Small factories and machine shops want to hand over machine loading, packing and light assembly, but have no room for fences and no robot specialist. Our buyer sells automation equipment to them from a catalogue. It needs a six-axis collaborative robot arm that stands on a pedestal beside people, feels contact at its tool, and can be led by hand from the tool end, where its state must also be visible. Nothing may hang outside the arm to snag or collect dirt. After a stop or a power cut it must hold its pose with the load.

The control cabinet exists. It supplies 48 V DC, EtherCAT and two stop lines. Two fitters must be able to lift the arm into place.

| Need | Target or limit |
|---|---|
| Payload, moving or held still | 10 kg at the tool face, anywhere in reach |
| Working radius from the base axis, tool pointing down | 1300 mm |
| Speed, first three / last three axes | at least 130 / 200 °/s |
| Travel | at least ±300°; elbow ±140° |
| Repeatability | ±0.05 mm |
| Force sensing, all directions | 250 N, 25 N m |
| Mass | at most 50 kg |
| Power | 350 W typical; cabinet limit 25 A |
| Stop | either line alone removes drive torque and holds the arm |
| Surroundings | 0 to 40 °C, IP54 |
| Pedestal | four M8 threads on a 170 mm circle |
| Tool face | ISO 9409-1-50-4-M6 |
| Tool supply | 24 V, 0.7 A, 8-pin M8 plug |
| Volume | 1,000 a year |

---

**1. What 10 kg at full stretch asks**

The links are 607 and 568 mm, and the wrist adds an offset of 125 mm. With the tool pointing down, the last axis is 1300 mm out and 191 mm to the side of the base axis: √(1300² + 191²) = 1314 mm.

The worst pose puts the tool face 1175 + √(125² + 123²) = 1350 mm from the shoulder. The payload alone then asks 10 × 9.81 × 1.35 = 132 N m. With the arm's own mass I estimate 279 N m at the shoulder and 125 N m at the elbow, both to be tested. At the first wrist axis the payload asks 10 × 9.81 × 0.175 = 17 N m.

**2. An elbow that folds past the upper arm**

Shoulder, elbow and first wrist axes are parallel, and the forearm runs beside the upper arm, 121.5 mm off its centreline. A hinge with both tubes in one plane is simpler. But at 140° tubes of 57 and 40 mm radius would overlap for the first (40 + 57 × cos 40°) / sin 40° = 130 mm from the elbow. Side by side, the elbow is given ±160°.

**3. Three sizes of joint, not one**

All joints share one design: two large, one medium and three small. A large joint at a wrist would add about 4.9 kg of bought parts. At 1175 mm that is 56 N m more at the shoulder, for each wrist joint.

**4. Gears without backlash**

One arcminute of play in a planetary gearbox moves a tool at 1300 mm by 0.38 mm, against the ±0.05 mm asked. I use 100:1 strain-wave gears of sizes 32, 25 and 17. Each output runs in a crossed roller bearing, and magnetic rings read both rotor and output.

**5. Motors sized by heat**

A closed, uncooled motor gives about 16 kPa of shear at its air gap for long. Lasting joint torque is 2π × r² × stack × shear × 100 × 0.75.

| Joint | Gap radius × stack | Lasting | Rated / peak | Speed |
|---|---|---|---|---|
| Large | 31.7 × 40 mm | 303 N m | 281 / 433 N m | 150 °/s |
| Medium | 27.7 × 24 mm | 139 N m | 135 / 204 N m | 180 °/s |
| Small | 16.2 × 22 mm | 44 N m | 39 / 70 N m | 223 °/s |

The wrists can hold their load for long. The elbow's 125 N m is an estimate only 7% under its 135 N m; if the weighed arm asks more, it needs a longer stack, and above about 140 N m a larger gear too. The shoulder needs 279 N m. A 30 mm stack would last only 227 N m, and full reach with 10 kg would be only for passing through, or for the brake. So the large motors have a 40 mm stack, which gives 227 × 40 / 30 = 303 N m and makes both large joints 10 mm longer. The winding of the 30 mm stack would slow them to 150 × 30 / 40 = 112 °/s, so they have three quarters of its turns and keep 150 °/s. The longer stacks add 1.2 kg in all, on the shoulder's axis or below it, so the 279 N m doesn't rise. The limit is now the gear's 281 N m, which is barely enough; the weighed arm and a long hold at 40 °C are still to be tested. If the arm asks more, the shoulder needs a larger gear and motor; if only the motor overheats, it needs a longer stack.

Spring-applied brakes of 5, 2.5 and 0.8 N m hold 500, 250 and 80 N m through the gear. The screws between flexspline and bearing hold 820, 340 and 135 N m by friction, so they don't slip first.

**6. Wires down the middle**

Motor drives in the cabinet would send 18 phase leads, plus brake and encoder cables, through the base. Instead each joint carries its own drive board, and one harness passes from board to board. It has 13 wires and shielded pairs as far as the elbow and 9 beyond.

A ground steel tube through each hollow shaft shields the harness. The large tube is 18 mm in bore and the small one 10 mm. In the large joint about 194 mm of harness shares the twist. One turn lengthens a corner core, 4.25 mm off centre, by √(194² + 26.7²) − 194 = 1.8 mm, and the ties leave 3 mm of slack. So no slip rings are needed for ±360°.

At 25 A, four wires a pole carry 6.3 A each, under the 8.5 A limit of a single contact; side by side they bear less, so this is to be tested.

**7. Seams that carry moment under a smooth skin**

A bolted flange outside the 151 mm arm would add about 20 mm to its diameter, and screws inside a closed tube can't be reached. So each seam is a spigot in a socket, held by countersunk radial screws under a rubber band. Each thread sits 0.1 mm off its cone and draws the spigot home.

The forearm root is loaded hardest. At the elbow's peak, 18 M3 screws on a 40 mm radius take 2 × 204 / (18 × 0.04) = 567 N each, or 113 MPa in shear. Class 10.9 screws carry that once; fatigue under preload must be worked out before release.

**8. Castings for the closed shapes**

The housings are T-shaped, with a barrel crossing a hollow neck that a cutter can't clear. At 1,000 to 3,000 of each size a year, gravity die casting in A356 round a sand core suits them, with bores and sockets machined afterwards. The arm tubes are made the same way. At its narrowest the upper arm is about 113 mm across with a 5.5 mm wall; even the full 433 N m gives 433,000 / 47,800 = 9 MPa there.

The foot opens downward, so it needs no core. ABS caps close the joints and come off for access to the boards.

**9. Feeling contact at the tool**

A one-piece 7075 spoked body sits between the flange body and the tool boss. A 25 N m tilt puts at most 25 / (2 × 0.02675) = 467 N on each of two spokes, and 467 × 10.75 / 85.3 = 59 MPa at the root of the 8 × 8 mm section. The thin leaves that join the spokes to the rim take at most 234 × 6 / 16 = 88 MPa. Sixteen silicon gauges read the spokes. A hard collision goes through the spokes, and if they broke, the tool and its load would fall. So three M3 screws in the back of the boss pass through the sensor's rim, with 0.2 mm of play round their shanks and under their heads. Each is turned home, then back two fifths of a turn, and set with locking compound.

Under 25 N m a spoke's end bends by 467 × 10³ / (3 × 71,000 × 341) = 0.006 mm; with shear and the leaf it gives about 0.02 mm, so the screws stay clear. With the spokes broken, 25 N m and the load's 98 N ask at most 25 / 0.035 + 98 = 812 N, or 161 MPa if one screw takes it all. The screws catch the boss but don't spare the spokes, which a hard collision can still break; how hard has yet to be calculated. A hold with cut spokes is to be tested.

A drag button and a light strip sit in the flange wall, and a lamp arc in the last cap.

**10. Stopping without firmware**

Gate drivers and brakes are fed only from the stop lines. The drivers' 12 V comes from line A, and a separate switch passes it on only while line B is live. Either line alone therefore turns off the bridges and lets the brakes close.

**Making**

- Cast in A356 and machined: foot, six housings, elbow counterpart, upper arm, forearm.
- Turned: shafts, cable tubes, and the front, rear and output flanges. On the shafts and the front and rear flanges, bearing seats and the pilots that centre them are finished in one chucking, so they run true.
- Moulded: caps, crown plates, lens, light strip, bands.
- Laser cut: seam rings, heat plates, floor plate, brackets.
- Bought: gear sets, motors, brakes, bearings, encoders, seals, connectors.

**Assembly and service**

1. Bond the stator into its housing. From the output end fit the shaft unit, gear, output bearing and output flange.
2. From the back fit the rear flange, brake, encoder, board and bracket. Thread the harness and tie it on both sides of the twist.
3. Build from the foot outward: joints, tubes, then the tool flange. Close each seam with its O-ring, screws and band.
4. Tie the harness at the necks. Fit gaskets, caps and crown plates last.
5. For service, lift a crown plate (on the last cap, pull four plugs), undo four screws and take off the cap. The board is then in reach.

**Check against the brief**

| Target | Verdict |
|---|---|
| 10 kg anywhere, moving | To be tested; estimated static loads are within the ratings, but at the shoulder by less than 1% and at the elbow by 7%; the torque of starts and stops must be added |
| 10 kg held still anywhere | To be tested; at full stretch the shoulder's motor is ordered for 3.8 × 100 × 0.75 = 285 N m and its gear is rated 281 N m, against an estimated 279 N m. The brake is sized to hold 10 kg |
| 1300 mm radius | Met, 1314 mm |
| 130 / 200 °/s | Met by rating: 150 / 223 °/s at the slowest axes; to be tested with the large motors' winding |
| ±300°, elbow ±140° | Met: ±360° and ±160°, limited by the controller; there are no hard stops |
| ±0.05 mm | To be tested |
| 250 N, 25 N m sensing | To be tested; stress is low |
| 50 kg | Met, 41.7 kg; to be weighed. Two fitters lift 21 kg each, which is to be tried |
| 350 W, 25 A | To be tested |
| Either stop line | To be tested on every joint |
| 0 to 40 °C, IP54 | To be tested; seams, shafts and caps are sealed |
| Pedestal, tool face | Met: four 9 mm holes on 170 mm; four M6 on 50 mm, 63 mm boss, 31.5 mm recess |
| Tool supply | Met, 24 V and 0.8 A |
| 1,000 a year | Processes suit it; not costed |
| Beside people, no fences | Not shown: contact forces must be measured to ISO/TS 15066, and the gap between the arm tubes, 121.5 − 57 − 40 = 24.5 mm and narrower toward the elbow, judged for trapped hands |
| Nothing outside the arm | Met: wires run inside; only the connectors at foot and tool and the two buttons stand out |
| Led by hand, state visible | Button, light strip and lamp lens are drawn, the LEDs aren't; guiding and visibility are to be tested |

One tight spot remains. At the elbow and the three wrist joints the harness passes the rear flange with only 0.35 mm to spare, so its tie must be set with care. That edge needs a nylon lining and a shallow notch to make room for it; neither is in the model yet.

design.py (build123d, millimetres) builds the pieces and their assembly, and ends with product, the parts list, where each made piece names the folder of its shop programs. Its other words: bodies: what moves as one, the first standing still; joins: how the copies of a body hold; joints: a tree, each at 0 in the pose drawn; couples: gears, screws, belts and cables; cables: drawn only; order: each copy with the way it comes from, and how far; show: about six seconds of the product at work; stands: false if it is held, hung or bolted down; mounted: what a wall, door or bench holds; yearly: how many are made in a year; spec: the ratings, loads, sizes and flows of such a product; drives: what moves each axis; tools: tool points with their payload; unit: two parts of one bought reducer or screw. Part 1 of 3:

FILE: design.py
"""Six-axis collaborative arm: 10 kg, 1300 mm, with a force sensor in the tool flange."""

import functools
import math
from collections import defaultdict
from dataclasses import dataclass

from build123d import *


# ---------------------------------------------------------------- axes
SHOULDER_HEIGHT, UPPER_ARM, FOREARM = 176.5, 607, 568
POSE = {"base": 0, "shoulder": -40, "elbow": 129.4, "wrist 1": 40, "wrist 2": -91, "wrist 3": -118}
TRAVEL = {"base": 360, "shoulder": 360, "elbow": 160, "wrist 1": 360, "wrist 2": 360, "wrist 3": 360}
RATIO = 100  # every strain-wave gear

# ---------------------------------------------------------------- sizes shared by all joints
GAP = 1  # between the two links at a turning seam
SEAM_RING = 0.8  # the dark ring in that gap
TUBE_GAP = 0.2  # at a fixed seam the spigot bottoms first
FIT, CLOSE = 0.02, 0.005  # off the radius of a pilot, and of those that centre gear and encoders (H6/h5)
SEAM_FIT = 0.05  # off the radius of a seam's spigot, which the screws' cones centre
DRAW = 0.1  # a seam screw's thread lies this much nearer the collar's end than its countersink, so it draws the spigot home
PRESS, SOFT_PRESS = 0.01, 0.04  # on the radius of a dowel (half of it, k5, under a bearing), and of a plastic bush
GLUE = 0.05  # bond line
LEAD = 0.5  # lead-in chamfer
TIP_ROOM = 1  # depth of the relief under an M3 tip that comes through a thin flange
BAND_PROUD = 0.3
BAND_STRETCH = 0.008  # a band is moulded this share under its seat, so that it still grips when warm
GASKET, FOAM = 1, 1.5  # the gap under a cap, and the foam that is squeezed in it
BEAD, BEAD_PROUD = 4.5, 0.7  # round a cap's rim
PLATE = 1.5  # wall of a crown plate
BOARD, BRACKET = 1.6, 3.04
SEAL_WIDTH, SEAL_RIB, SPRING_GAP, PILOT = 4, 1, 0.8, 2
LIP, LIP_HEIGHT = 1, 1.6  # of the front flange, behind its bearing's outer ring
COVER, COVER_GAP, COVER_SCREW = 2.2, 0.1, (2.5, 6, 4)  # the cover that clamps that ring: its rim, the air on each side of this; thread, length, count
SINK = 1.5  # depth of the pilots that centre the brake on the rear flange and the encoder reader on the brake
RING, RING_SCREW, READER, READER_WALL = 4, (2.5, 5), 11, 1.5  # encoder rings, their set screws; the reader over the brake
RING_PLAY, READ_GAP = 0.3, 0.5  # round an encoder ring's rim, and over the track on its face
TUBE_STOP, TUBE_SEAL = 1.5, 3  # the shoulder that the cable tube stops on; section and width of its seal
HEAT_PLATE, HEAT_GAP = 3.04, 3  # under the large and medium boards
GUARD, GROMMET, LEAD_SLOT = 0.6, 0.4, 3.5  # nylon linings where wires pass metal edges; the way in for the motor leads
LUGS, LUG = 8, (1.6, 1.2, 4, 0.4)  # they centre a cap in its housing: width, thickness, reach, play
POSTS = (45, 135, 225, 315)  # standoffs, bracket arms and cap screws
HEAD = {2: 3.8, 2.5: 4.5, 3: 5.5, 4: 7, 5: 8.5, 6: 10, 8: 13}  # ISO 4762
PITCH = {2: 0.4, 2.5: 0.45, 3: 0.5, 4: 0.7, 5: 0.8, 6: 1, 8: 1.25}
PANEL_PITCH = 1  # of the buttons and the tool socket
CLEAR = {2: 2.4, 2.5: 2.9, 3: 3.4, 4: 4.5, 5: 5.5, 6: 6.6, 8: 9}
SUNK = {2: 4.2, 2.5: 5, 3: 5.8, 4: 7.5, 5: 9, 6: 10.5}
CONE_HEAD, CONE_EDGE = {2.5: 4.7, 3: 5.6, 4: 7.5, 5: 9.2}, 0.2  # DIN 965


@dataclass(frozen=True)
class Seam:
    """A collar with a socket, the spigot that goes into it, and the band over their countersunk radial screws."""

    name: str
    r: float
    band: float
    seat: float  # radius under the band
    bore: float  # socket radius
    depth: float
    floor: float  # thickness of the socket's floor
    ring: float  # inner radius of the spigot
    screw: tuple  # thread, length, count
    dowel: tuple  # diameter, length
    cord: float  # of the O-ring that the spigot's chamfer presses into the socket's corner

    crush = property(lambda s: 1.4 * s.cord - SEAM_FIT)
    seal_bore = property(lambda s: s.bore - s.cord)
    screw_z = property(lambda s: DRAW - s.band / 2)
    head_r = property(lambda s: s.seat - 0.05)
    countersink = property(lambda s: CONE_HEAD[s.screw[0]] + 2 * (s.seat - s.head_r + CONE_EDGE) + DRAW)
    dowel_r = property(lambda s: (s.bore + s.ring) / 2 - 0.3)
    dowel_in = property(lambda s: s.dowel[1] - s.floor + 1)
    angles = property(lambda s: [(k + 0.5) * 360 / s.screw[2] for k in range(s.screw[2])])


LARGE_SEAM = Seam("Large", 75.5, 11, 74.8, 65, 12, 6, 55, (5, 20, 16), (5, 12), 1.5)
MEDIUM_SEAM = Seam("Medium", 58, 9, 57.5, 49.5, 10, 5, 41.5, (4, 16, 12), (4, 10), 1)
FOREARM_SEAM = Seam("Forearm", 47, 7, 46.5, 40, 8, 4, 34, (3, 12, 18), (3, 8), 1)
SMALL_SEAM = Seam("Small", 44.5, 7, 44, 37.5, 8, 4, 31.5, (3, 12, 8), (3, 8), 1)
SEAMS = (LARGE_SEAM, MEDIUM_SEAM, FOREARM_SEAM, SMALL_SEAM)


@dataclass(frozen=True)
class Tee:
    """The outside of a T housing. z runs from its output end to its crown, x out through its neck."""

    mouth: Seam
    collar: Seam  # at the end of the neck
    neck_z: float
    neck_x: float
    top: float
    belly: float  # largest radius of the barrel
    crown: float  # radius at the crown's edge
    rise: float  # of the crown above its edge
    blend: tuple  # where the neck runs out on the barrel, along z
    plate: float  # half width of the rounded square in the crown
    dish: float  # its depth
    wall: float


@dataclass(frozen=True)
class Joint(Tee):
    """One size of joint. Sizes in pairs and triples are named in the comments of the large one."""

    name: str
    slant: float
    cut: float  # height of the slanted rim on the axis
    cap_wall: float
    size: int
    rating: tuple
    cord: float
    groove: tuple
    gear_r: float
    gear_end: float
    cross: tuple
    cup: tuple
    spline: float
    wave: tuple
    gear_screw: tuple
    cup_screw: tuple
    output_screw: tuple
    wave_screw: tuple
    tube: tuple
    flange: tuple
    web: float
    shaft: tuple
    seal_r: float
    front: tuple
    rear: tuple
    tail: tuple
    stator: tuple
    sleeve_r: float
    post_r: float
    rear_screw: tuple
    lead: tuple
    brake: tuple
    brake_screw: tuple
    reader: tuple
    ring_rooms: tuple
    spacers: tuple
    board: tuple
    cooled: bool
    cap_screw_r: float
    plugs: tuple
    plug_x: float
    overhang: float = 0  # of the magnets past the rotor's hub, round the rear bearing's seat

    # Stations along z, from the output end inward.
    output_end = property(lambda j: -GAP - j.mouth.depth)
    output_face = property(lambda j: -j.cross[2])
    cup_start = property(lambda j: j.output_face + j.cross[1])
    seal_end = property(lambda j: 0.5 + j.cross[3])
    cup_end = property(lambda j: j.gear_end - 0.8)
    wave_start = property(lambda j: j.cup_end - j.wave[1])
    shaft_start = property(lambda j: j.wave_start + j.wave[2])
    shoulder = property(lambda j: j.gear_end + j.flange[0])
    web_end = property(lambda j: j.shoulder + j.web)
    front_start = property(lambda j: j.gear_end + SEAL_WIDTH + SEAL_RIB)
    front_end = property(lambda j: j.front_start + j.front[3])
    hub_end = property(lambda j: j.front_end + LIP)
    cover_start = property(lambda j: j.gear_end + COVER_GAP)
    cover_pilot = property(lambda j: j.seal_r + 2)
    cover_screw_r = property(lambda j: j.cover_pilot + 3)
    cover_r = property(lambda j: j.cover_screw_r + 3.5)
    stack_start = property(lambda j: max(j.hub_end + 0.5, j.shoulder + j.stator[3] + 2))
    stack_end = property(lambda j: j.stack_start + j.stator[2])
    winding_end = property(lambda j: j.stack_end + j.stator[4])
    sleeve_end = property(lambda j: j.winding_end + 1 + PILOT)
    sleeve_bore = property(lambda j: j.stator[0] - 1.5)
    pilot_bore = property(lambda j: min(j.sleeve_bore, j.post_r - 2.5))  # the rear flange's pilot lies inside the standoffs' threads
    rear_hub = property(lambda j: j.rear[2] + 3)
    rear_start = property(lambda j: j.stack_end - j.overhang + 2)
    rear_end = property(lambda j: j.rear_start + j.rear[3])
    flange_end = property(lambda j: j.sleeve_end + j.flange[1])
    brake_start = property(lambda j: j.flange_end - SINK)
    brake_end = property(lambda j: j.brake_start + j.brake[1])
    ring_starts = property(lambda j: [j.brake_end + READER - READER_WALL - k * (RING + READ_GAP) for k in (2, 1)])
    shaft_end = property(lambda j: j.ring_starts[0] + RING)
    tail_start = property(lambda j: j.ring_starts[1] + RING + 1.3)
    tube_start = property(lambda j: j.output_end + TUBE_STOP)
    tube_end = property(lambda j: j.tail_start + j.tail[3])
    heat_z = property(lambda j: j.flange_end + j.spacers[0])
    board_z = property(lambda j: j.heat_z + j.cooled * (HEAT_PLATE + HEAT_GAP))
    bracket_z = property(lambda j: j.board_z + BOARD + j.spacers[1])
    gear_head_z = property(lambda j: j.shoulder + round(1.8 * j.gear_screw[0]) - j.gear_screw[1])
    brake_head_z = property(lambda j: j.sleeve_end - 1 + j.brake_screw[1])
    shaft_bore = property(lambda j: j.tube[0] + 0.5)
    tail_r = property(lambda j: j.rear[1] - 0.2)
    rotor_seat = property(lambda j: j.front[1] - 0.5)
    groove_z = property(lambda j: j.gear_head_z + 5)
    tube_bore = property(lambda j: j.tube[0] - j.tube[1])
    drop_r = property(lambda j: j.board[1] + 2.5)  # where leads pass the board's edge
    neck_drop = property(lambda j: j.drop_r + 1)  # and the harness
    neck_tie_r = property(lambda j: max(j.neck_drop, j.flange[2] + 3))  # where it passes the rear flange
    phase_r = property(lambda j: j.drop_r + 2.5)


LARGE = Joint(
    LARGE_SEAM, LARGE_SEAM, neck_z=83.5, neck_x=103, top=200.5, belly=79, crown=69, rise=4, blend=(1.5, 173), plate=46.5, dish=4, wall=5,
    name="Large", slant=26, cut=151.5,
    cap_wall=2.5,
    size=32, rating=(281, 433, 150),  # gear size; rated and peak N m, degrees a second
    cord=2.5, groove=(66, 3.2),  # the still O-ring round the output bearing; radius and width of its groove
    gear_r=68, gear_end=55,
    cross=(48, 15, 2, 4),  # crossed roller bearing: radius and width of its inner ring, how far that stands out, width of its lip seal
    cup=(41, 30, 9, 17),  # flexspline, 41 long: radius; radius, thickness and bore of its boss
    spline=16,  # width of the circular spline
    wave=(31, 12, 6),  # wave generator: cam radius, width, thickness of its web
    gear_screw=(6, 55, 12, 61.5), cup_screw=(8, 20, 10, 23.5), output_screw=(6, 16, 12, 37), wave_screw=(4, 10, 4, 24),  # thread, length, count, radius
    tube=(10, 1),  # cable tube: radius, wall
    flange=(6, 6, 58),  # thickness of front and rear flange, radius of the rear one
    web=13,
    shaft=(11.5, 28, 21, 1.5),  # radii of the wave generator's bore, flange and seal seat; depth of the flats
    seal_r=26,
    front=("6808", 20, 26, 7), rear=("6807", 17.5, 23.5, 7), tail=("6704", 10, 13.5, 4),  # ball bearings: type, radii, width
    stator=(50, 32, 40, 8, 8),  # outer and inner radius, stack, end windings in front and behind
    sleeve_r=57.5, post_r=53.7, rear_screw=(4, 14, 53.7),  # thread, length, radius
    lead=(41, 10, 2.6),  # motor leads: radius, their hole, wire
    brake=(44, 22, 32), brake_screw=(4, 25, 38),  # radius, length, radius of the disc; thread, length, radius
    reader=(31, 28), ring_rooms=(25, 19),  # encoder: outer radius, radius of its screws; radii of its rooms for the motor's ring and the output's
    spacers=(34, 15), cooled=True,  # under and over the board; it has a heat plate
    board=(62, 58, 28.5),  # radius, its flat; length of its slot, which a harness plug passes
    cap_screw_r=34, plugs=("Trunk", "Trunk", "Heavy motor"),  # at the tube, at the neck, for the motor
    plug_x=18,  # from the axis to the back of the plug at the tube
)
MEDIUM = Joint(
    MEDIUM_SEAM, MEDIUM_SEAM, neck_z=63.5, neck_x=77, top=143, belly=60.5, crown=55, rise=3, blend=(1.5, 123.5), plate=37.5, dish=3, wall=4,
    name="Medium", slant=27, cut=96.5,
    cap_wall=2.2, size=25, rating=(135, 204, 180), cord=2, groove=(50.5, 2.65),
    gear_r=52, gear_end=43, cross=(36, 12, 3, 3), cup=(32, 23, 7.5, 12.5), spline=13, wave=(24, 9.5, 5),
    gear_screw=(5, 45, 10, 46.5), cup_screw=(6, 16, 10, 18), output_screw=(5, 12, 10, 28), wave_screw=(3, 8, 4, 18.5),
    tube=(8.5, 1), flange=(5, 4, 48), web=15, shaft=(10, 21.5, 16, 1), seal_r=21,
    front=("6806", 15, 21, 7), rear=("6805", 12.5, 18.5, 7), tail=("6703", 8.5, 11.5, 4), stator=(41, 28, 24, 6, 4), overhang=2,
    sleeve_r=47.3, post_r=40, rear_screw=(3, 10, 44), lead=(32, 9, 2.2), brake=(32.5, 15, 23), brake_screw=(3, 16, 28),
    reader=(24.5, 21.75), ring_rooms=(19, 15), spacers=(24, 8), cooled=True, board=(48, 44, 22.5), cap_screw_r=27, plugs=("Harness", "Trunk", "Motor"), plug_x=18,
)
SMALL = Joint(
    SMALL_SEAM, SMALL_SEAM, neck_z=57, neck_x=67, top=147, belly=46, crown=41.5, rise=3, blend=(3, 114), plate=26.5, dish=3, wall=3.5,
    name="Small", slant=26, cut=95.5,
    cap_wall=2.2, size=17, rating=(39, 70, 223), cord=1.5, groove=(37.75, 2),
    gear_r=39, gear_end=36, cross=(26, 11.5, 2, 3), cup=(22, 16.5, 6, 8.5), spline=11, wave=(17, 7.5, 3.5),
    gear_screw=(3, 35, 8, 35), cup_screw=(5, 14, 8, 12.5), output_screw=(4, 10, 8, 20), wave_screw=(2.5, 6, 4, 13),
    tube=(6, 1), flange=(4, 4.5, 34), web=8, shaft=(7, 15.5, 11, 0.6), seal_r=15,
    front=("6804", 10, 16, 7), rear=("6803", 8.5, 13, 5), tail=("6701", 6, 9, 4), stator=(27, 16.5, 22, 5, 5),
    sleeve_r=32.8, post_r=29.8, rear_screw=(3, 10, 29.8), lead=(21.3, 6.2, 1.6), brake=(24, 18, 16.5), brake_screw=(3, 16, 20.3),
    reader=(19, 16.25), ring_rooms=(14.2, 11.3), spacers=(35, 12), cooled=False, board=(37, 33.5, 22.5), cap_screw_r=17, plugs=("Harness", "Harness", "Motor"), plug_x=14.5,
)
ELBOW = Tee(MEDIUM_SEAM, FOREARM_SEAM, neck_z=57, neck_x=72, top=133, belly=61, crown=52, rise=4, blend=(9.1, 120), plate=35, dish=4, wall=4.5)
JOINT_SIZES = (LARGE, MEDIUM, SMALL)

# The last cap is taller, with a flat crown, a button and a lamp arc.
LAST_TOP, LAST_RISE, LAST_BUTTON, LAST_BUTTON_HOLE, LAST_SCREW, LAST_SCREW_R = 156, 1.5, 18, 12.2, 16, 22
LAMP_ARC_R, LAMP_ARC, LAMP_WIDTH = 28, 35, 1.5
LENS_FLANGE = (4, 1.2)  # width and thickness under the crown
BUTTON_LEAD = (17, 298)  # where its lead meets the board: radius, angle

# ---------------------------------------------------------------- arm tubes: (distance from the first axis, radius)
UPPER_ROWS = ((142, 72.5), (182, 68.2), (223, 63.8), (263, 60.4), (304, 58.1), (365, 56.6), (445, 56.7))
FOREARM_ROWS = ((133, 43.8), (208, 40.4), (290, 38.9), (398, 40.8))
UPPER_WALL, FOREARM_WALL = 5.5, 4.5

# ---------------------------------------------------------------- foot
FOOT_R, FOOT_RIM, FLARE_R, FLARE_MID = 105, 15, 100, (82, 47)
FOOT_HEIGHT = SHOULDER_HEIGHT - LARGE.neck_z - GAP
FOOT_WALL = 8
BOLT_R, BOLTS = 85, (45, 135, 225, 315)  # four M8 on a circle of 170
RECESS_R, RECESS_DRAFT, RECESS_ANGLE = 9.3, 1.4, 36  # a recess is round about its bolt, and wider by the draft at its top
WASHER_SEAT = (18, 1.2)  # spot face for an ISO 7089 washer
LOCATING_R, LOCATING_PIN, LOCATING_DEPTH, LOCATING_SLOT = 97, 6, 8, 2  # an H7 hole and a slot in the sole, for two ISO 2338 pins in the table
EARTH_R, EARTH_ANGLE, EARTH_LUG = 60, 90, 0.8  # the earth screw, under the socket's floor
PAD_Y, PAD_HALF, PAD_TOP, PLUG_Z, PLUG_HOLE, PLUG_SCREWS = 100, 25, 51, 33, 24, (19, 11.5)
PAD_WALL, PAD_GASKET = 12, 0.8  # the gasket as squeezed from 1
FLOOR_LEDGE, FLOOR_PLATE, FLOOR_PLATE_R, FLOOR_SCREW_R = 5, 1.52, 96, 72  # the plate that shuts the foot from below

# ---------------------------------------------------------------- tool flange; z runs from its collar toward the tool
BODY_R, BODY_LENGTH, TOOL_FACE = 44.2, 59, 65
BOSS_R, TOOL_CIRCLE_R, TOOL_RECESS_R, TOOL_RECESS = 31.5, 25, 15.75, 6.2  # ISO 9409-1-50-4-M6
GROOVE_WIDTH, GROOVE_DEPTH = 1.1, 0.8  # round the body, beside its band
STRIP_Z, STRIP_WIDTH, STRIP_DEPTH, STRIP_END = 30, 7, 1.6, 48
WINDOW = 10  # length of the light windows under the strip's ends
WINDOWS, WINDOW_SIZE = [90 + 45 * k for k in range(5)], (16, 5)  # those between them
BUTTON_D, BUTTON_SEAT = 14, 43
SOCKET_ANGLE, SOCKET_Z, SOCKET_FACE = 225, 39.5, 10.2  # M8 tool socket and its spot face
CHAMBER_R, FLOOR_R, SENSOR_R, BOSS_FLOOR, SENSOR_SCREW_R = 33, 22, 41, 6.5, 37
SPOKE, SPOKE_DEPTH, SPOKE_FILLET, SENSOR_HUB_R, HUB_SCREW_R, BOSS_PILOT_R = 8, 8, 2.5, 16, 11.5, 6
LEAF_X, LEAF, LEAF_LENGTH, LEAF_SLOT = 26, 1.5, 20, 2.6  # the leaf across each spoke's end: its place, thickness and length, and the slot behind it
FLANGE_BOARD_R, FLANGE_BOARD_FLAT, FLANGE_POST_R, FLANGE_POST = 31, 27, 26.5, 14
GAUGE_PLUG_R, BUTTON_PLUG_R, TOOL_PLUG_R, THERMISTOR_PLUG_R = 12, 23, 21, 21  # where leads meet the flange board
CATCH_R, CATCH_GAP, CATCHES = 28.5, 0.2, (55, 145, 305)  # screws that hold the boss if the spokes break: their circle, the play under their heads, their angles
THERMISTOR_R, THERMISTOR_ANGLE = 28.5, 40  # under the sensor's rim
FLANGE_BOARD_Z = SMALL_SEAM.depth + SMALL_SEAM.floor + FLANGE_POST
BOSS_Z = TOOL_FACE - TOOL_RECESS - BOSS_FLOOR
SENSOR_Z = BOSS_Z - SPOKE_DEPTH

# Sockets on the boards: width, depth, height, length of the plug
SOCKETS = {"Trunk": (27.7, 9.9, 7.4, 8), "Harness": (21.7, 9.9, 7.4, 8), "Heavy motor": (21.6, 12, 8.2, 10), "Motor": (11.9, 9.3, 5, 6), "Brake": (5.9, 6, 4.8, 3), "Encoder": (10.7, 4.1, 4.2, 3)}
# Holes for their pegs and heavy pins: behind the mouth, beside it, diameter
SOCKET_HOLES = {"Trunk": [(4.6, y, 3) for y in (-8.35, 8.35)], "Harness": [(4.6, y, 3) for y in (-5.35, 5.35)],
                "Heavy motor": [(14, y, 2.7) for y in (-7, 0, 7)], "Motor": [(13.25, y, 1.9) for y in (-3.5, 0, 3.5)]}
LATCH = (5, 11)  # of a trunk or harness plug: width, and height over the board
BEND = 3.3  # wires bend at this many diameters
SIGNAL_WIRE = 1.8
# The wires of a harness, in rows as they lie: diameter and colour. All are fine-stranded, in FEP, and lie loose
PLUS, MINUS, EARTH, STOP, PAIR = (1.5, "red rubber"), (1.5, "black rubber"), (1.5, "#a8c020 rubber"), (1.1, "orange rubber"), (2, "green rubber")
BUNDLES = {"Trunk": [[PLUS, PLUS, STOP, MINUS, MINUS], [None, PAIR, EARTH, PAIR, None], [PLUS, PLUS, STOP, MINUS, MINUS]], "Harness": [[PLUS, STOP, MINUS], [PAIR, EARTH, PAIR], [PLUS, STOP, MINUS]]}
WIRE_PITCH, BUNDLE_BEND = 1.9, 7.3
BUNDLE_HALF = WIRE_PITCH + PLUS[0] / 2  # half the thickness of a harness
GRIP, GRIP_PEG = 3, 3.2  # the tie before the flange board's plug: its width, the hole for its peg
GRIP_BARB = (0.35, 1.2, 1.4)  # of that peg: catch, length, slit
TIE, TIE_STRAP, TIE_HEAD = 2.5, 1, (4.4, 3.7, 4.4)  # the other cable ties: width, thickness, head
TONGUE, TONGUE_HEAD = 6, (9, 1.6)  # they go round T-shaped tongues: width of the neck; width and length of the head
TIE_SHEET, TIE_Z, TIE_FOOT, TIE_SCREW = 1.21, 10.5, (10, 15), (6.6, 3.5)  # a tie bracket: sheet, height of its tie, length and width of its foot, place of its screws
BOARD_SLOT, BOARD_SLOT_X = 11.5, 1.5

UP, DOWN = (0, 0, 1), (0, 0, -1)
ON_BASE = (Align.CENTER, Align.CENTER, Align.MIN)


# ================================================================ features
def polar(r, angle, z=0):
    return Vector(r * math.cos(math.radians(angle)), r * math.sin(math.radians(angle)), z)


def circle_of(count, first=0):
    return [first + k * 360 / count for k in range(count)]


def chamfered(points):
    """A profile of (r, z) corners; a third number chamfers that corner."""
    corners = []
    for before, point, after in zip(points[-1:] + points[:-1], points, points[1:] + points[:1]):
        if len(point) == 2:
            corners.append(point)
        else:
            for other in (before, after):
                share = point[2] / math.dist(point[:2], other[:2])
                corners.append((point[0] + (other[0] - point[0]) * share, point[1] + (other[1] - point[1]) * share))
    return corners


def turn(points, mode=Mode.ADD, at=Location()):
    """Revolves a profile of (r, z) corners about the z axis of `at`."""
    with BuildSketch(Plane(at * Plane.XZ.location), mode=Mode.PRIVATE) as profile:
        with BuildLine():
            Polyline(*chamfered(points), close=True)
        make_face()
    return revolve(profile.sketch, Plane(at).location.z_axis, mode=mode)


def annulus(inner, outer, start, end, edge=0):
    return [(r, z, edge) if edge else (r, z) for r, z in ((inner, start), (outer, start), (outer, end), (inner, end))]


def hole(at, along, d, depth, **words):
    return {"at": Vector(at), "along": Vector(along), "d": d, "depth": depth, **words}


def tapped(at, along, thread, depth, through=False, pitch=None):
    """A tapped hole: depth is that of the thread."""
    pitch = pitch or PITCH[thread]
    return hole(at, along, round(thread - pitch, 2), depth + pitch * (4 if through else 2), tap=thread, tap_depth=depth + 2 * pitch * through)


def sunk(at, along, thread, seat, depth):
    """A clearance hole with a counterbore, seat deep, for a socket head."""
    return [hole(at, along, CLEAR[thread], depth), hole(at, along, SUNK[thread], seat, angle=180)]


def drill(holes):
    """Cuts holes: threads plain at their major diameter, blind ones with the drill's point."""
    tools = []
    for h in holes:
        plane, r = Plane(h["at"], z_dir=h["along"]), h.get("ream", h["d"]) / 2
        point = 0 if h.get("angle") == 180 else 0.6 * r
        steps = [(h["tap"] / 2, 0), (h["tap"] / 2, h["tap_depth"]), (r, h["tap_depth"])] if "tap" in h else [(r, 0)]
        if "countersink" in h:
            steps = [(h["countersink"] / 2, 0), (r, h["countersink"] / 2 - r)]
        outline = Wire.make_polygon([(x, 0, z) for x, z in [(0, 0), *steps, (r, h["depth"]), (0, h["depth"] + point)]])
        tools.append(Solid.revolve(Face(outline), 360, Axis.Z).moved(plane.location))
    for flat in (False, True):
        if some := [tool for tool, h in zip(tools, holes) if (h.get("angle") == 180) == flat]:
            add(some, mode=Mode.SUBTRACT)


def placed_holes(at, holes):
    return [{**h, "at": (at * Pos(h["at"])).position, "along": (at * Pos(h["along"])).position - at.position} for h in holes]


def rounded_square(half, z):
    """The outline in the crowns: a square with bulging sides."""
    turns = [k * math.tau / 24 for k in range(24)]
    points = [polar(half / (abs(math.cos(t)) ** 2.9 + abs(math.sin(t)) ** 2.9) ** (1 / 2.9), math.degrees(t) + 90, z) for t in turns]
    return Face(Wire([Edge.make_spline(points, periodic=True, parameters=list(range(25)))]))


def square_loft(rows, mode=Mode.ADD):
    return loft([rounded_square(half, z) for half, z in rows], ruled=True, mode=mode)


# ================================================================ seams; z = 0 is the collar's end, and the socket lies below it
def socket_profile(s):
    bottom = -s.depth - s.floor - 0.5
    return [(0, 1), (s.bore + LEAD, 1), (s.bore + LEAD, 0), (s.bore, -LEAD), (s.bore, -s.depth), (s.ring - 1, -s.depth), (s.ring - 1, bottom), (0, bottom)]


def socket_holes(s):
    holes = [hole(polar(s.seat, a, s.screw_z), polar(-1, a), s.screw[0] + 2 * DRAW, s.seat - s.bore + 1, countersink=s.countersink) for a in s.angles]
    return holes + [hole((s.dowel_r, 0, -s.depth), DOWN, s.dowel[0] - 0.2, s.floor + 0.6, ream=s.dowel[0] + 0.03)]


def spigot_holes(s, solid=False):
    """The threads go through a tube's wall, where the screws' locking compound seals them, and end blind in an output flange."""
    depth = s.screw[1] - s.head_r + s.bore + 1.5 * PITCH[s.screw[0]] if solid else s.bore - s.ring
    holes = [tapped(polar(s.bore, a, s.screw_z + DRAW), polar(-1, a), s.screw[0], depth, through=not solid) for a in s.angles]
    return holes + [hole((s.dowel_r, 0, -s.depth), UP, s.dowel[0] - 0.2, s.dowel_in + 1, ream=s.dowel[0] - 2 * PRESS)]


def cut_socket(s, at):
    """Socket, band seat, screw holes and dowel hole of a collar."""
    turn(socket_profile(s), Mode.SUBTRACT, at)
    turn(annulus(s.seat, s.r + 1.5, -s.band, 1), Mode.SUBTRACT, at)
    drill(placed_holes(at, socket_holes(s)))


def make_band(s):
    bore = s.seat * (1 - BAND_STRETCH)
    with BuildPart() as band:
        turn([(bore, -s.band), (s.r + BAND_PROUD, -s.band, 0.3), (s.r + BAND_PROUD, 0, 0.3), (bore, 0)])
    return band.part


def make_seam_ring(s):
    with BuildPart() as ring:
        with BuildSketch():
            Circle(s.r - 0.2)
            Circle(s.bore + 0.3, mode=Mode.SUBTRACT)
        extrude(amount=SEAM_RING)
    return ring.part


# ================================================================ the skin of the T housings
def girth(t, z):
    """Radius of the barrel, which swells from its mouth, or from the band on that, and narrows to its crown."""
    low, high, start = math.sqrt(t.belly - t.mouth.r), math.sqrt(t.belly - t.crown), 0 if isinstance(t, Joint) else t.mouth.band
    return t.belly - ((z - start) / (t.top - t.rise - start) * (low + high) - low) ** 2


def neck_seam(t):
    return Pos(t.neck_x, 0, t.neck_z) * Rot(0, 90, 0)


def rim_plane(j, lift=0):
    return Plane((0, 0, j.cut + lift), x_dir=(math.cos(math.radians(j.slant)), 0, math.sin(math.radians(j.slant))), z_dir=(-math.sin(math.radians(j.slant)), 0, math.cos(math.radians(j.slant))))


@functools.cache
def barrel(t, wall=0, top=None, rise=None):
    """The barrel with its domed crown; with a wall, the room inside it."""
    top, rise = top or t.top, rise or t.rise
    edge, flat = top - rise - wall, 1.14 * t.plate
    with BuildPart() as body:
        with BuildSketch(Plane((0, 0, 0), x_dir=(-1, 0, 0), z_dir=(0, 1, 0))) as profile:
            with BuildLine():
                ThreePointArc(*[(girth(t, z) - wall, z) for z in (0, edge / 2, edge)])
                TangentArc((flat, top - wall), (girth(t, edge) - wall, edge), tangent=(1, 0))
                Polyline((flat, top - wall), (0, top - wall), (0, 0), (girth(t, 0) - wall, 0))
            make_face()
            fillet(profile.vertices().sort_by_distance((girth(t, edge) - wall, edge, 0))[0], max(3 - wall, 1))
        revolve(axis=Axis.Z)
    return body.part


@functools.cache
def neck(t, wall=0):
    """The neck: a loft from the collar through saddle-shaped rings that flow out onto the barrel."""
    count, r, start = 24, t.collar.r - wall, t.neck_x - t.collar.band
    wrap = min(math.asin(t.collar.r / t.belly) + 0.35, math.pi / 2)
    middle, reach = sum(t.blend) / 2, (t.blend[1] - t.blend[0]) / 2
    on_barrel = lambda angle, z: polar(girth(t, z) - wall - 0.15, math.degrees(angle), z)
    strands = []
    for a in circle_of(count):
        y, z = polar(r, a).X, polar(r, a).Y + t.neck_z
        crease = Vector(math.sqrt((girth(t, z) - wall) ** 2 - y * y), y, z)
        angle, height = polar(wrap, a).X, middle + polar(reach, a).Y
        first, last = Vector(start, y, z), on_barrel(angle, height)
        lean = on_barrel(angle + (math.atan2(y, crease.X) - angle) / 100, height + (z - height) / 100) - last
        strands.append((first, first + (crease - first) * 0.6, last + lean * 60, last))
    ring = lambda points: Wire([Edge.make_spline(points, periodic=True, parameters=list(range(count + 1)))])
    rings = [ring([a * (1 - u) ** 3 + b * 3 * u * (1 - u) ** 2 + c * 3 * u * u * (1 - u) + d * u**3 for a, b, c, d in strands]) for u in (k / 6 for k in range(7))]
    root = ring([Vector(-10, polar(r / 3, a).X, polar(r / 3, a).Y + t.neck_z) for a in circle_of(count)])
    faces = [Face(rings[0]), *Shell.make_loft(rings).faces(), *Shell.make_loft([rings[-1], root], ruled=True).faces(), Face(root)]
    return Solid(Shell(faces)).fix()


@functools.cache
def skin(t):
    """Barrel, neck and collar as one solid."""
    with BuildPart() as body:
        add(barrel(t))
        add(neck(t))
        turn([(0, 0), (t.collar.r - 0.4, 0), (t.collar.r - 0.4, -t.collar.band - 0.5), (0, -t.collar.band - 0.5)], at=neck_seam(t))
    return body.part


@functools.cache
def hollow(t):
    """The cored room of a T: barrel and neck, up to the floor of the neck's socket."""
    with BuildPart() as room:
        add(barrel(t, t.wall))
        floor = t.collar.depth + t.collar.floor
        if isinstance(t, Joint):  # gear case, web and motor sleeve stand in it
            add(neck(t, t.wall))
            split(bisect_by=Plane.YZ.offset(t.neck_x - floor), keep=Keep.BOTTOM)
            case = t.belly - t.wall + 0.5
            turn([(0, -1), (case, -1), (case, t.web_end, 1.5), (t.sleeve_r, t.web_end), (t.sleeve_r, t.sleeve_end), (0, t.sleeve_end)], Mode.SUBTRACT)
        else:  # the socket at its mouth, and the wall under the dish
            turn([(0, -floor), (t.collar.r - t.wall - 0.5, -floor), (t.collar.r - t.wall + 3, -t.neck_x), (0, -t.neck_x)], at=neck_seam(t))
            split(bisect_by=Plane.XY.offset(t.mouth.depth + t.mouth.floor))
            turn([(0, t.top - t.dish - t.wall), (t.plate, t.top - t.dish - t.wall), (t.plate + 16, t.top), (0, t.top)], Mode.SUBTRACT)
    return room.part


def index_mark(j):
    """The short zero line beside a turning seam."""
    with BuildPart(mode=Mode.PRIVATE) as mark:
        loft([Face.make_rect(w, w + 5, Plane.XZ.offset(-y).shift_origin((0, y, 5))) for w, y in ((0.8, girth(j, 5) - 0.5), (1.6, girth(j, 5) + 1.5))])
    return mark.part


# ================================================================ castings
def sleeve_steps(j):
    """Behind the stator's seat: the room for its winding, and the bore that centres the rear flange."""
    step = [(j.sleeve_bore, j.sleeve_end - PILOT), (j.pilot_bore, j.sleeve_end - PILOT)] if j.pilot_bore < j.sleeve_bore else []
    return [(j.stator[0], j.stack_end), (j.sleeve_bore, j.stack_end), *step]


def bores_profile(j):
    return [(0, -1), (j.gear_r + 1, -1), (j.gear_r + 1, 0), (j.gear_r, 1), (j.gear_r, j.shoulder), (j.stator[0], j.shoulder, LEAD), *sleeve_steps(j),
            (j.pilot_bore, j.sleeve_end + 0.5), (0, j.sleeve_end + 0.5)]


def gear_angles(j):
    return circle_of(j.gear_screw[2], 180 / j.gear_screw[2])


REAR_SCREWS = circle_of(4, 22.5)
BRAKE_SCREWS = circle_of(3, 30)


def housing_holes(j):
    d, length, _, r = j.gear_screw
    through = r - d / 2 > j.sleeve_r  # under the elbow's wide motor sleeve the gear's threads end blind
    depth = j.web if through else j.gear_head_z + length - j.shoulder + 1.5 * PITCH[d]
    holes = [tapped(polar(r, a, j.shoulder), UP, d, depth, through) for a in gear_angles(j)]
    if j is MEDIUM:  # the standoffs and the tie bracket's screws come through its thin rear flange
        holes += [hole(polar(j.post_r, a, j.sleeve_end), DOWN, CLEAR[3], TIP_ROOM, angle=180) for a in POSTS]
        holes += placed_holes(Pos(0, 0, -j.flange[1]) * neck_tongue(j), [hole(p, DOWN, CLEAR[3], TIP_ROOM) for p in TIE_SCREWS])
    return holes + [tapped(polar(j.rear_screw[2], a, j.sleeve_end), DOWN, j.rear_screw[0], j.rear_screw[1] - j.flange[1] + 1.2) for a in REAR_SCREWS]


def make_housing(j):
    with BuildPart() as housing:
        add(skin(j))
        split(bisect_by=rim_plane(j), keep=Keep.BOTTOM)
        add(hollow(j), mode=Mode.SUBTRACT)
        turn(annulus(j.pilot_bore - 1, j.sleeve_r, j.web_end, j.sleeve_end))  # the motor sleeve may rise past the rim
        add(index_mark(j), mode=Mode.SUBTRACT)
        turn(bores_profile(j), Mode.SUBTRACT)
        cut_socket(j.collar, neck_seam(j))
        drill(housing_holes(j))
    return housing.part


ELBOW_MOUTH = Rot(180, 0, 0)


def dish_rows(t):
    return [(t.plate - 2 * t.dish, t.top - t.dish), (t.plate + 1, t.top + 0.5)]


def make_elbow():
    with BuildPart() as elbow:
        add(skin(ELBOW))
        turn([(0, 0), (ELBOW.mouth.r - 0.4, 0), (ELBOW.mouth.r - 0.4, ELBOW.mouth.band), (0, ELBOW.mouth.band)])
        square_loft(dish_rows(ELBOW), Mode.SUBTRACT)
        cut_socket(ELBOW.mouth, ELBOW_MOUTH)
        cut_socket(ELBOW.collar, neck_seam(ELBOW))
        add(hollow(ELBOW), mode=Mode.SUBTRACT)
    return elbow.part


@dataclass(frozen=True)
class Tube:
    """A waisted arm tube between two necks; z = 0 is the end of the first."""

    first: Tee
    last: Tee
    axes: float
    rows: tuple
    wall: float

    length = property(lambda t: t.axes - t.first.neck_x - t.last.neck_x)
    far_seam = property(lambda t: Pos(0, 0, t.length) * Rot(180, 0, 0))
    outside = property(lambda t: [(t.first.collar.r, TUBE_GAP), *[(r, x - t.first.neck_x) for x, r in t.rows], (t.last.collar.r, t.length - TUBE_GAP)])


UPPER_TUBE = Tube(LARGE, MEDIUM, UPPER_ARM, UPPER_ROWS, UPPER_WALL)
FOREARM_TUBE = Tube(ELBOW, SMALL, FOREARM, FOREARM_ROWS, FOREARM_WALL)
TUBE_LAND = 4  # of the spigot's bore behind its shoulder


def tube_inside(t):
    """The cored wall between the two spigots."""
    a, b = t.first.collar, t.last.collar
    run_a, run_b = TUBE_LAND + a.r - t.wall - a.ring, TUBE_LAND + b.r - t.wall - b.ring
    rows = [(r - t.wall, z) for r, z in t.outside]
    between = lambda p, q, z: (p[0] + (q[0] - p[0]) * (z - p[1]) / (q[1] - p[1]), z)
    return [between(rows[0], rows[1], run_a), *rows[1:-1], between(rows[-2], rows[-1], t.length - run_b)]


def tube_holes(t):
    return spigot_holes(t.first.collar) + placed_holes(t.far_seam, spigot_holes(t.last.collar))


def make_tube(t):
    a, b, inside = t.first.collar, t.last.collar, tube_inside(t)
    near = [t.outside[0], (a.bore - SEAM_FIT, TUBE_GAP), (a.bore - SEAM_FIT, -a.depth, a.crush), (a.ring, -a.depth), (a.ring, TUBE_LAND), inside[0]]
    far = [t.outside[-1], (b.bore - SEAM_FIT, t.length - TUBE_GAP), (b.bore - SEAM_FIT, t.length + b.depth, b.crush), (b.ring, t.length + b.depth), (b.ring, t.length - TUBE_LAND), inside[-1]]
    with BuildPart() as tube:
        with BuildSketch(Plane.XZ):
            with BuildLine():
                Spline(*t.outside)
                Spline(*inside)
                Polyline(*chamfered(near))
                Polyline(*chamfered(far))
            make_face()
        revolve(axis=Axis.Z)
        drill(tube_holes(t))
    return tube.part


FOOT_SEAM = Pos(0, 0, FOOT_HEIGHT) * Rot(0, 0, -90)
PAD = Location(Plane((0, PAD_Y, PLUG_Z), x_dir=(1, 0, 0), z_dir=(0, 1, 0)))
EARTH_POINT = Rot(0, 0, EARTH_ANGLE) * Pos(EARTH_R, 0, FOOT_HEIGHT - LARGE_SEAM.depth - LARGE_SEAM.floor) * Rot(180, 0, 0)
PAD_SCREWS = [(x * PLUG_SCREWS[0], y * PLUG_SCREWS[1], 0) for x in (1, -1) for y in (1, -1)]


def wedge_outline(angle, r, z):
    """A bolt recess, or the land round it: round about the bolt, with flanks that open outward."""
    root, flank = polar(r, 90 + RECESS_ANGLE), polar(FOOT_R - BOLT_R + 20, RECESS_ANGLE)
    other = lambda corner: Vector(corner.X, -corner.Y)
    edges = [Edge.make_three_point_arc(root, (-r, 0), other(root)), *Wire.make_polygon([other(root), other(root + flank), root + flank, root], close=False).edges()]
    return Rot(0, 0, angle) * Pos(BOLT_R, 0, z) * Wire(edges)


def wedge(angle, r, bottom, top, draft):
    return Solid.make_loft([wedge_outline(angle, r, bottom), wedge_outline(angle, r + draft, top)], ruled=True)


def recesses():
    """They run out under the band."""
    return [wedge(a, RECESS_R, FOOT_RIM, FOOT_HEIGHT + 2, RECESS_DRAFT) for a in BOLTS]


@functools.cache
def foot_outside():
    neck_z = FOOT_HEIGHT - LARGE_SEAM.band
    with BuildPart() as foot:
        with BuildSketch(Plane.XZ):
            with BuildLine():
                Polyline((LARGE_SEAM.r, neck_z), (LARGE_SEAM.r - 0.2, FOOT_HEIGHT), (0, FOOT_HEIGHT), (0, 0), (FOOT_R, 0), (FOOT_R - 0.5, FOOT_RIM), (FLARE_R, FOOT_RIM))
                TangentArc((LARGE_SEAM.r, neck_z), (FLARE_R, FOOT_RIM), tangent=(0.03, -1))
            make_face()
        revolve(axis=Axis.Z)
        add(recesses(), mode=Mode.SUBTRACT)
        with BuildSketch(Plane.XZ.offset(-PAD_Y)):  # connector pad
            Polygon((-PAD_HALF - 1, FOOT_RIM - 2), (PAD_HALF + 1, FOOT_RIM - 2), (PAD_HALF, PAD_TOP), (-PAD_HALF, PAD_TOP), align=None)
        extrude(amount=30)
    return foot.part


def floor_outline(play):
    """The recess in the sole, which keeps clear of the bolts' lands."""
    lands = [Face(wedge_outline(a, RECESS_R - 1 + play, 0)) for a in BOLTS]
    with BuildSketch(mode=Mode.PRIVATE) as outline:
        Circle(FLOOR_PLATE_R - play)
        add(lands, mode=Mode.SUBTRACT)
        fillet([v for v in outline.vertices() if Vector(v).length > BOLT_R], 2)
    return outline.sketch


@functools.cache
def foot_room():
    ceiling = FOOT_HEIGHT - LARGE_SEAM.depth - LARGE_SEAM.floor
    with BuildPart() as room:
        turn([(0, -1), (FLARE_R - 5, -1), (FLARE_R - FOOT_WALL - 1, FOOT_RIM - 2), (FLARE_MID[0] - FOOT_WALL, FLARE_MID[1] - 2), (LARGE_SEAM.r - FOOT_WALL, ceiling), (0, ceiling)])
        add([wedge(a, RECESS_R + FOOT_WALL, -2, ceiling + 1, 2.5) for a in BOLTS], mode=Mode.SUBTRACT)
        with BuildSketch(Plane.XY.offset(FOOT_RIM - 5)):  # the pad is cored from behind
            RectangleRounded(2 * (PAD_HALF - 6), PAD_Y - PAD_WALL, 4, align=(Align.CENTER, Align.MIN))
        extrude(amount=PAD_TOP - FOOT_RIM, taper=2)
        extrude(Pos(0, 0, -2) * floor_outline(0), FLOOR_LEDGE + 2, dir=UP, taper=2)
    return room.part


def foot_holes():
    holes = [hole(polar(BOLT_R, a, FOOT_RIM), DOWN, CLEAR[8], FOOT_RIM + 1) for a in BOLTS]
    holes += placed_holes(PAD, [hole((0, 0, 0), DOWN, PLUG_HOLE, PAD_WALL + 3), *[tapped(p, DOWN, 3, 7) for p in PAD_SCREWS]])
    holes += [tapped(polar(FLOOR_SCREW_R, a, FLOOR_LEDGE), UP, 3, 7.5) for a in BOLTS]
    holes += [hole(polar(LOCATING_R, BOLTS[0]), UP, LOCATING_PIN - 0.2, LOCATING_DEPTH + 1, ream=LOCATING_PIN)]
    return holes + [tapped(polar(EARTH_R, EARTH_ANGLE, FOOT_HEIGHT - LARGE_SEAM.depth), DOWN, 4, LARGE_SEAM.floor, through=True)]


def washer_seats():
    return [hole(polar(BOLT_R, a, FOOT_RIM), DOWN, *WASHER_SEAT, angle=180) for a in BOLTS]


def make_foot():
    with BuildPart() as foot:
        add(foot_outside())
        add(foot_room(), mode=Mode.SUBTRACT)
        cut_socket(LARGE_SEAM, FOOT_SEAM)
        drill(foot_holes() + washer_seats())
        with BuildSketch():
            with PolarLocations(LOCATING_R, 1, BOLTS[2]):
                SlotCenterToCenter(LOCATING_SLOT, LOCATING_PIN)
        extrude(amount=LOCATING_DEPTH, mode=Mode.SUBTRACT)
    return foot.part


def make_floor_plate():
    with BuildPart() as plate:
        with BuildSketch():
            add(floor_outline(1))
            with PolarLocations(FLOOR_SCREW_R, len(BOLTS), BOLTS[0]):
                Circle(CLEAR[3] / 2, mode=Mode.SUBTRACT)
        extrude(amount=FLOOR_PLATE)
    return plate.part


# ================================================================ caps
def cap_floor(j):
    return j.top - j.dish - PLATE


def cap_seat(j, last=False):
    """Where the heads of a cap's screws bear."""
    return j.bracket_z + BRACKET + (LAST_SCREW - 3 if last else min(cap_floor(j) - j.bracket_z - BRACKET - 2, 5))


def cap_screw_r(j, last=False):
    """Under a crown plate the screws' wells lie inside its flat, where its tape shuts them."""
    return LAST_SCREW_R if last else j.cap_screw_r


def cap_screw_length(j, last=False):
    return LAST_SCREW if last else 8 if cap_seat(j) - j.bracket_z - BRACKET > 3.5 else 6


def lamp_arc(width, z):
    with BuildSketch(Plane.XY.offset(z), mode=Mode.PRIVATE) as arc:
        SlotArc(Edge.make_circle(LAMP_ARC_R, start_angle=-LAMP_ARC, end_angle=LAMP_ARC), width)
    return arc.sketch

@functools.cache
def cap_body(j, last=False):
    """The cap as a solid, with the bead at its rim, before it is hollowed."""
    shape = (LAST_TOP, LAST_RISE) if last else ()
    with BuildPart() as bead:
        add(barrel(j, -BEAD_PROUD, *shape))
        split(bisect_by=rim_plane(j, GASKET + BEAD), keep=Keep.BOTTOM)
    with BuildPart() as body:
        add(barrel(j, 0, *shape))
        add(bead.part)
        if last:
            turn([(0, LAST_TOP - 5), (LAST_BUTTON_HOLE / 2, LAST_TOP - 5), (LAST_BUTTON_HOLE / 2 + 0.1, LAST_TOP + 1), (0, LAST_TOP + 1)], Mode.SUBTRACT)
            extrude(lamp_arc(LAMP_WIDTH, LAST_TOP - j.cap_wall - 1), j.cap_wall + 2, UP, mode=Mode.SUBTRACT)
        else:
            square_loft([(j.plate, cap_floor(j)), (j.plate + 0.3, j.top + 0.5)], Mode.SUBTRACT)
        seat, through = cap_seat(j, last), j.bracket_z + BRACKET
        for a in POSTS:
            turn([(0, through), (1.7, through), (1.9, seat), (3.1, seat), (3.2, body.part.bounding_box().max.Z + 1), (0, body.part.bounding_box().max.Z + 1)], Mode.SUBTRACT, Pos(polar(cap_screw_r(j, last), a)))
    return body.part


@functools.cache
def cap_room(j, last=False):
    """The room under a cap, less the wall of its recess and its screw bosses."""
    shape, foot = (LAST_TOP, LAST_RISE) if last else (), j.bracket_z + BRACKET
    top, seat = LAST_TOP if last else j.top, cap_seat(j, last)
    with BuildPart() as room:
        add(barrel(j, j.cap_wall, *shape))
        if not last:
            square_loft([(j.plate + j.cap_wall - 0.3, cap_floor(j) - j.cap_wall), (j.plate + j.cap_wall + 0.3, j.top)], Mode.SUBTRACT)
        for a in POSTS:
            stem = [(3.3, foot), (3.6, seat - 2.2), (4.8, seat - 2.2)] if seat - foot > 3 else [(4.8, foot)]
            turn([(0, foot), *stem, (5, top), (0, top)], Mode.SUBTRACT, Pos(polar(cap_screw_r(j, last), a)))
    return room.part


@functools.cache
def cap_lugs(j, last=False):
    """Ribs inside the skirt; their tips reach past the gasket into the housing."""
    (width, thick, reach, play), shape, top = LUG, (LAST_TOP, LAST_RISE) if last else (), LAST_TOP if last else j.top

    def blade(a, inner, outer, start, end):
        draft = (end - start) * math.tan(math.radians(0.6))
        rows = [Rot(0, 0, a) * Pos((inner + outer) / 2, 0, z) * Wire.make_rect(outer - inner + 2 * more, thick + 2 * more) for z, more in ((start, 0), (end, draft))]
        return Solid.make_loft(rows, ruled=True)

    ribs, tips = [], []
    for a, (x, _) in zip(circle_of(LUGS, 180 / LUGS), gasket_outline(j, j.wall, 2 * LUGS)[1::2]):
        rim = j.cut + x * math.sin(math.radians(j.slant))
        outer = girth(j, rim) - j.wall - play
        ribs.append(blade(a, outer - width, j.belly, rim - reach, top))
        tips.append(blade(a, outer - width, outer, rim - reach, top))
    with BuildPart() as lugs:
        add(ribs)
        split(bisect_by=rim_plane(j, GASKET))
        add(tips)
        add(barrel(j, j.cap_wall - 0.5, *shape), mode=Mode.INTERSECT)
    return lugs.part


def make_cap(j, last=False):
    with BuildPart() as cap:
        add(cap_body(j, last))
        split(bisect_by=rim_plane(j, GASKET))
        add(cap_room(j, last), mode=Mode.SUBTRACT)
        add(cap_lugs(j, last))
    return cap.part


def make_lamp_lens():
    under = LAST_TOP - SMALL.cap_wall
    with BuildPart() as lens:
        extrude(lamp_arc(LENS_FLANGE[0], under), LENS_FLANGE[1], DOWN)
        extrude(lamp_arc(LAMP_WIDTH - 2 * GLUE, under), SMALL.cap_wall, UP)
    return lens.part


def crown_plate_rows(j):
    """Half widths and heights of the dished plate: its underside, then its face."""
    low, edge, floor = cap_floor(j), j.plate - 0.3, j.plate - 2 * j.dish - 0.5
    return [(floor + 0.5, low), (edge, j.top - PLATE), (edge - 0.05, j.top)], [(floor, low + PLATE), (edge - 1, j.top)]


def make_crown_plate(j):
    under, face = crown_plate_rows(j)
    with BuildPart() as plate:
        square_loft(under)
        square_loft(face, Mode.SUBTRACT)
    return plate.part


def gasket_outline(j, inset, count=48):
    """Where the barrel, set in by inset, crosses the slanted rim; in the rim's own plane."""
    slope, points = math.tan(math.radians(j.slant)), []
    for a in circle_of(count):
        r = j.belly
        for _ in range(5):
            r = girth(j, j.cut + polar(r, a).X * slope) - inset
        points.append((polar(r, a).X / math.cos(math.radians(j.slant)), polar(r, a).Y))
    return points


def gasket_insets(j):
    return -0.3, j.wall - 0.4


def make_gasket(j):
    with BuildPart() as gasket:
        for inset, mode in zip(gasket_insets(j), (Mode.ADD, Mode.SUBTRACT)):
            with BuildSketch():
                with BuildLine():
                    Spline(*gasket_outline(j, inset), periodic=True)
                make_face()
            extrude(amount=FOAM, dir=UP, mode=mode)
    return gasket.part


# ================================================================ tongues for cable ties: the sheet lies on z = 0 and runs to +x, the tongue rises from it, and the wires lie on its face at x = 0
def tongue_sketch(length):
    """The straight of a tongue, along y; its tie lies at `length`."""
    neck = length + TIE / 2 + 0.25
    with BuildSketch(mode=Mode.PRIVATE) as tongue:
        Rectangle(TONGUE, neck, align=(Align.CENTER, Align.MIN))
        with Locations((0, neck)):
            RectangleRounded(*TONGUE_HEAD, 0.6, align=(Align.CENTER, Align.MIN))
    return tongue.sketch


def bent_tongue(sheet, radius, tie_z):
    outer = radius + sheet
    with BuildPart(mode=Mode.PRIVATE) as tongue:
        with BuildSketch(Plane.XZ):
            with Locations((outer, outer)):
                Circle(outer)
                Circle(radius, mode=Mode.SUBTRACT)
            Rectangle(outer, outer, align=Align.MIN, mode=Mode.INTERSECT)
        extrude(amount=TONGUE / 2, both=True)
        extrude(Plane.YZ.shift_origin((0, 0, outer)) * tongue_sketch(tie_z - outer), sheet, dir=(1, 0, 0))
    return tongue.part


TIE_SCREWS = [(TIE_SCREW[0], side * TIE_SCREW[1], 0) for side in (1, -1)]


def tie_foot_sketch():
    (length, width), start = TIE_FOOT, 2 * TIE_SHEET
    with BuildSketch(mode=Mode.PRIVATE) as foot:
        with Locations((start, 0)):
            RectangleRounded(length - start, width, 2.5, align=(Align.MIN, Align.CENTER))
        with Locations(*TIE_SCREWS):
            Circle(CLEAR[3] / 2, mode=Mode.SUBTRACT)
    return foot.sketch


def make_tie_bracket():
    with BuildPart() as bracket:
        extrude(tie_foot_sketch(), TIE_SHEET)
        add(bent_tongue(TIE_SHEET, TIE_SHEET, TIE_Z))
    return bracket.part


def output_tongue(j):
    """On the output flange, beside the cable guard: here the length that twists ends."""
    return Pos(0.5 - j.tube[0], 0, j.output_end) * Rot(0, 180, 0)


def neck_tongue(j):
    """On the rear flange, where the harness drops from the board to the neck."""
    return Pos(j.neck_tie_r - BUNDLE_HALF, 0, j.flange_end) * Rot(0, 0, 180)


def tie_bracket_holes(tongue, thickness):
    through = thickness < 8
    return placed_holes(tongue, [tapped(p, DOWN, 3, thickness if through else 4.5, through) for p in TIE_SCREWS])


# ================================================================ turned pieces of a joint
def output_flange_profile(j):
    """A disc: its rim is the seam's spigot, and its recess takes the output bearing's inner ring."""
    s, pilot, seat = j.mouth, j.cross[0] + FIT, j.tube[0] - PRESS
    return [(j.tube_bore, j.output_end, 0.3), (s.bore - SEAM_FIT, j.output_end, s.crush), (s.bore - SEAM_FIT, 0, 0.3), (pilot, 0, LEAD), (pilot, j.output_face),
            (seat, j.output_face, LEAD), (seat, j.tube_start), (j.tube_bore, j.tube_start)]


def output_angles(j):
    return circle_of(j.output_screw[2], 180 / j.output_screw[2])


def output_head_z(j):
    return j.output_end + j.output_screw[0]


def output_flange_holes(j):
    """Its screws, the dowel that clocks it on the bearing, the tie bracket's threads and the seam's holes."""
    (d, length), (screw, _, _, r) = j.mouth.dowel, j.output_screw
    holes = [h for a in output_angles(j) for h in sunk(polar(r, a, j.output_end), UP, screw, screw, j.output_face - j.output_end + 1)]
    holes += [hole((r, 0, j.output_face), DOWN, d - 0.2, length / 2 + 0.5, ream=d - 2 * PRESS)]
    if j is SMALL:  # at wrist 3 the flange board's standoffs come through the socket's floor
        holes += [hole(polar(FLANGE_POST_R, -a, j.output_end), UP, CLEAR[3], TIP_ROOM) for a in FLANGE_POSTS]
    return holes + tie_bracket_holes(output_tongue(j), j.output_face - j.output_end) + placed_holes(Pos(0, 0, -GAP), spigot_holes(j.mouth, solid=True))


def make_output_flange(j):
    with BuildPart() as flange:
        turn(output_flange_profile(j))
        drill(output_flange_holes(j))
    return flange.part


def cable_tube_profile(j, grinding_stock=0):
    r, edge = j.tube[0] + grinding_stock, 0.4 + grinding_stock
    return [(j.tube_bore, j.tube_start), (r, j.tube_start, edge), (r, j.tube_end, edge), (j.tube_bore, j.tube_end)]


def make_cable_tube(j):
    """Ground all along: it is pressed into the output flange, and carries the inner seal's lip, an encoder ring and the tail bearing."""
    with BuildPart() as tube:
        turn(cable_tube_profile(j))
    return tube.part


def ground_seats(j):
    """Radius, start and end of the seats of wave generator, lip seal, the two bearings and the encoder ring."""
    back = j.gear_end - 0.7
    return [(j.shaft[1] - CLOSE, j.shaft_start, back), (j.shaft[2], back, j.front_start), (j.front[1] + PRESS / 2, j.front_start, j.front_end + 0.3),
            (j.rear[1] + PRESS / 2, j.rear_start, j.rear_end + 0.5), (j.tail_r - CLOSE, j.rear_end + 1.2, j.shaft_end)]


def shaft_profile(j, grinding_stock=0):
    bore, pocket, floor, back = j.shaft_bore, j.tube[0] + TUBE_SEAL, j.shaft_start + TUBE_SEAL + 0.2, j.gear_end - 0.7
    flange, seal, front_seat, rear_seat, tail = (r + grinding_stock for r, _, _ in ground_seats(j))
    return [(pocket, j.shaft_start, 0.3), (flange, j.shaft_start, LEAD), (flange, back, 0.3), (seal, back), (seal, j.front_start, LEAD), (front_seat, j.front_start),
            (front_seat, j.front_end + 0.3, 0.3), (j.rotor_seat, j.front_end + 0.3), (j.rotor_seat, j.rear_start, 0.3), (rear_seat, j.rear_start), (rear_seat, j.rear_end + 0.5),
            (tail, j.rear_end + 1.2), (tail, j.shaft_end, 0.3), (bore, j.shaft_end, 0.3), (bore, floor, 0.3), (pocket, floor)]


def shaft_holes(j):
    return [tapped(polar(j.wave_screw[3], a, j.shaft_start), UP, j.wave_screw[0], j.gear_end - 0.7 - j.shaft_start, through=True) for a in circle_of(j.wave_screw[2])]


def flats(j):
    """The two flats that drive the brake disc and take the encoder ring's set screw: their distance from the axis, and where they begin."""
    return j.tail_r - j.shaft[3], j.brake_start + 0.5


def make_shaft(j):
    across, start = flats(j)
    with BuildPart() as shaft:
        turn(shaft_profile(j))
        with Locations((0, across + 2, start), (0, -across - 2, start)):
            Box(2 * j.tail_r, 4, j.shaft_end - start + 1, align=ON_BASE, mode=Mode.SUBTRACT)
        drill(shaft_holes(j))
    return shaft.part


def boss_end(j):
    """The ring that takes the cover's screws stops short of the winding."""
    return j.stack_start - j.stator[3] - 1


def front_flange_profile(j):
    """The bearing goes in from the gear's side, up to the lip; it stands proud of its seat, so that the cover bears on it alone."""
    hub, boss, seat = j.front[2] + min(4, j.stator[1] + 1 - j.front[2] + 0.8), j.cover_r + 2, j.front[2] - PRESS / 2
    lip, recess, floor, step = j.front[2] - LIP_HEIGHT, j.cover_r + 0.2, j.cover_start + COVER + COVER_GAP, j.front_start + 0.3
    return [(recess, j.gear_end, 0.3), (j.gear_r - CLOSE, j.gear_end, 0.3), (j.gear_r - CLOSE, j.shoulder, 0.8), (boss, j.shoulder), (boss, boss_end(j), 0.3), (hub, boss_end(j)), (hub, j.hub_end, 0.3),
            (lip, j.hub_end), (lip, j.front_end), (seat, j.front_end), (seat, step, LEAD), (j.cover_pilot, step), (j.cover_pilot, floor, 0.3), (recess, floor)]


COVER_SCREWS = circle_of(COVER_SCREW[2], 45)


def front_flange_holes(j):
    floor = j.cover_start + COVER + COVER_GAP
    holes = [hole(polar(j.gear_screw[3], a, j.gear_end), UP, CLEAR[j.gear_screw[0]], j.flange[0] + 1) for a in gear_angles(j)]
    return holes + [tapped(polar(j.cover_screw_r, a, floor), UP, COVER_SCREW[0], boss_end(j) - floor, through=True) for a in COVER_SCREWS]


def make_front_flange(j):
    with BuildPart() as flange:
        turn(front_flange_profile(j))
        drill(front_flange_holes(j))
    return flange.part


def bearing_cover_profile(j):
    rib, pilot, rim, pocket = min(j.front[2], j.seal_r) - LIP_HEIGHT, j.cover_pilot - FIT, j.cover_start + COVER, j.gear_end + SEAL_WIDTH
    return [(j.seal_r, j.cover_start, LEAD), (j.cover_r, j.cover_start, 0.3), (j.cover_r, rim, 0.3), (pilot, rim), (pilot, j.front_start, 0.3), (rib, j.front_start), (rib, pocket), (j.seal_r, pocket)]


def bearing_cover_holes(j):
    d = COVER_SCREW[0]
    return [hole(polar(j.cover_screw_r, a, j.cover_start), UP, CLEAR[d], COVER + 1, countersink=CONE_HEAD[d] + 2 * CONE_EDGE) for a in COVER_SCREWS]


def make_bearing_cover(j):
    """Clamps the front bearing's outer ring, which takes the gear's thrust both ways, and holds the lip seal."""
    with BuildPart() as cover:
        turn(bearing_cover_profile(j))
        drill(bearing_cover_holes(j))
    return cover.part


def rear_flange_profile(j):
    hub, lip, pilot, recess = j.rear_hub, j.rear[2] - 2.5, j.pilot_bore - CLOSE, j.brake[0] + FIT
    seat = j.rear[2] + CLOSE  # the outer ring slides in it under the wave spring
    return [(seat, j.rear_start, LEAD), (hub, j.rear_start, 0.3), (hub, j.sleeve_end - PILOT), (pilot, j.sleeve_end - PILOT, LEAD), (pilot, j.sleeve_end), (j.flange[2], j.sleeve_end, 0.3),
            (j.flange[2], j.flange_end, 0.3), (recess, j.flange_end, 0.3), (recess, j.brake_start), (lip, j.brake_start, 0.3), (lip, j.rear_end + SPRING_GAP), (seat, j.rear_end + SPRING_GAP)]
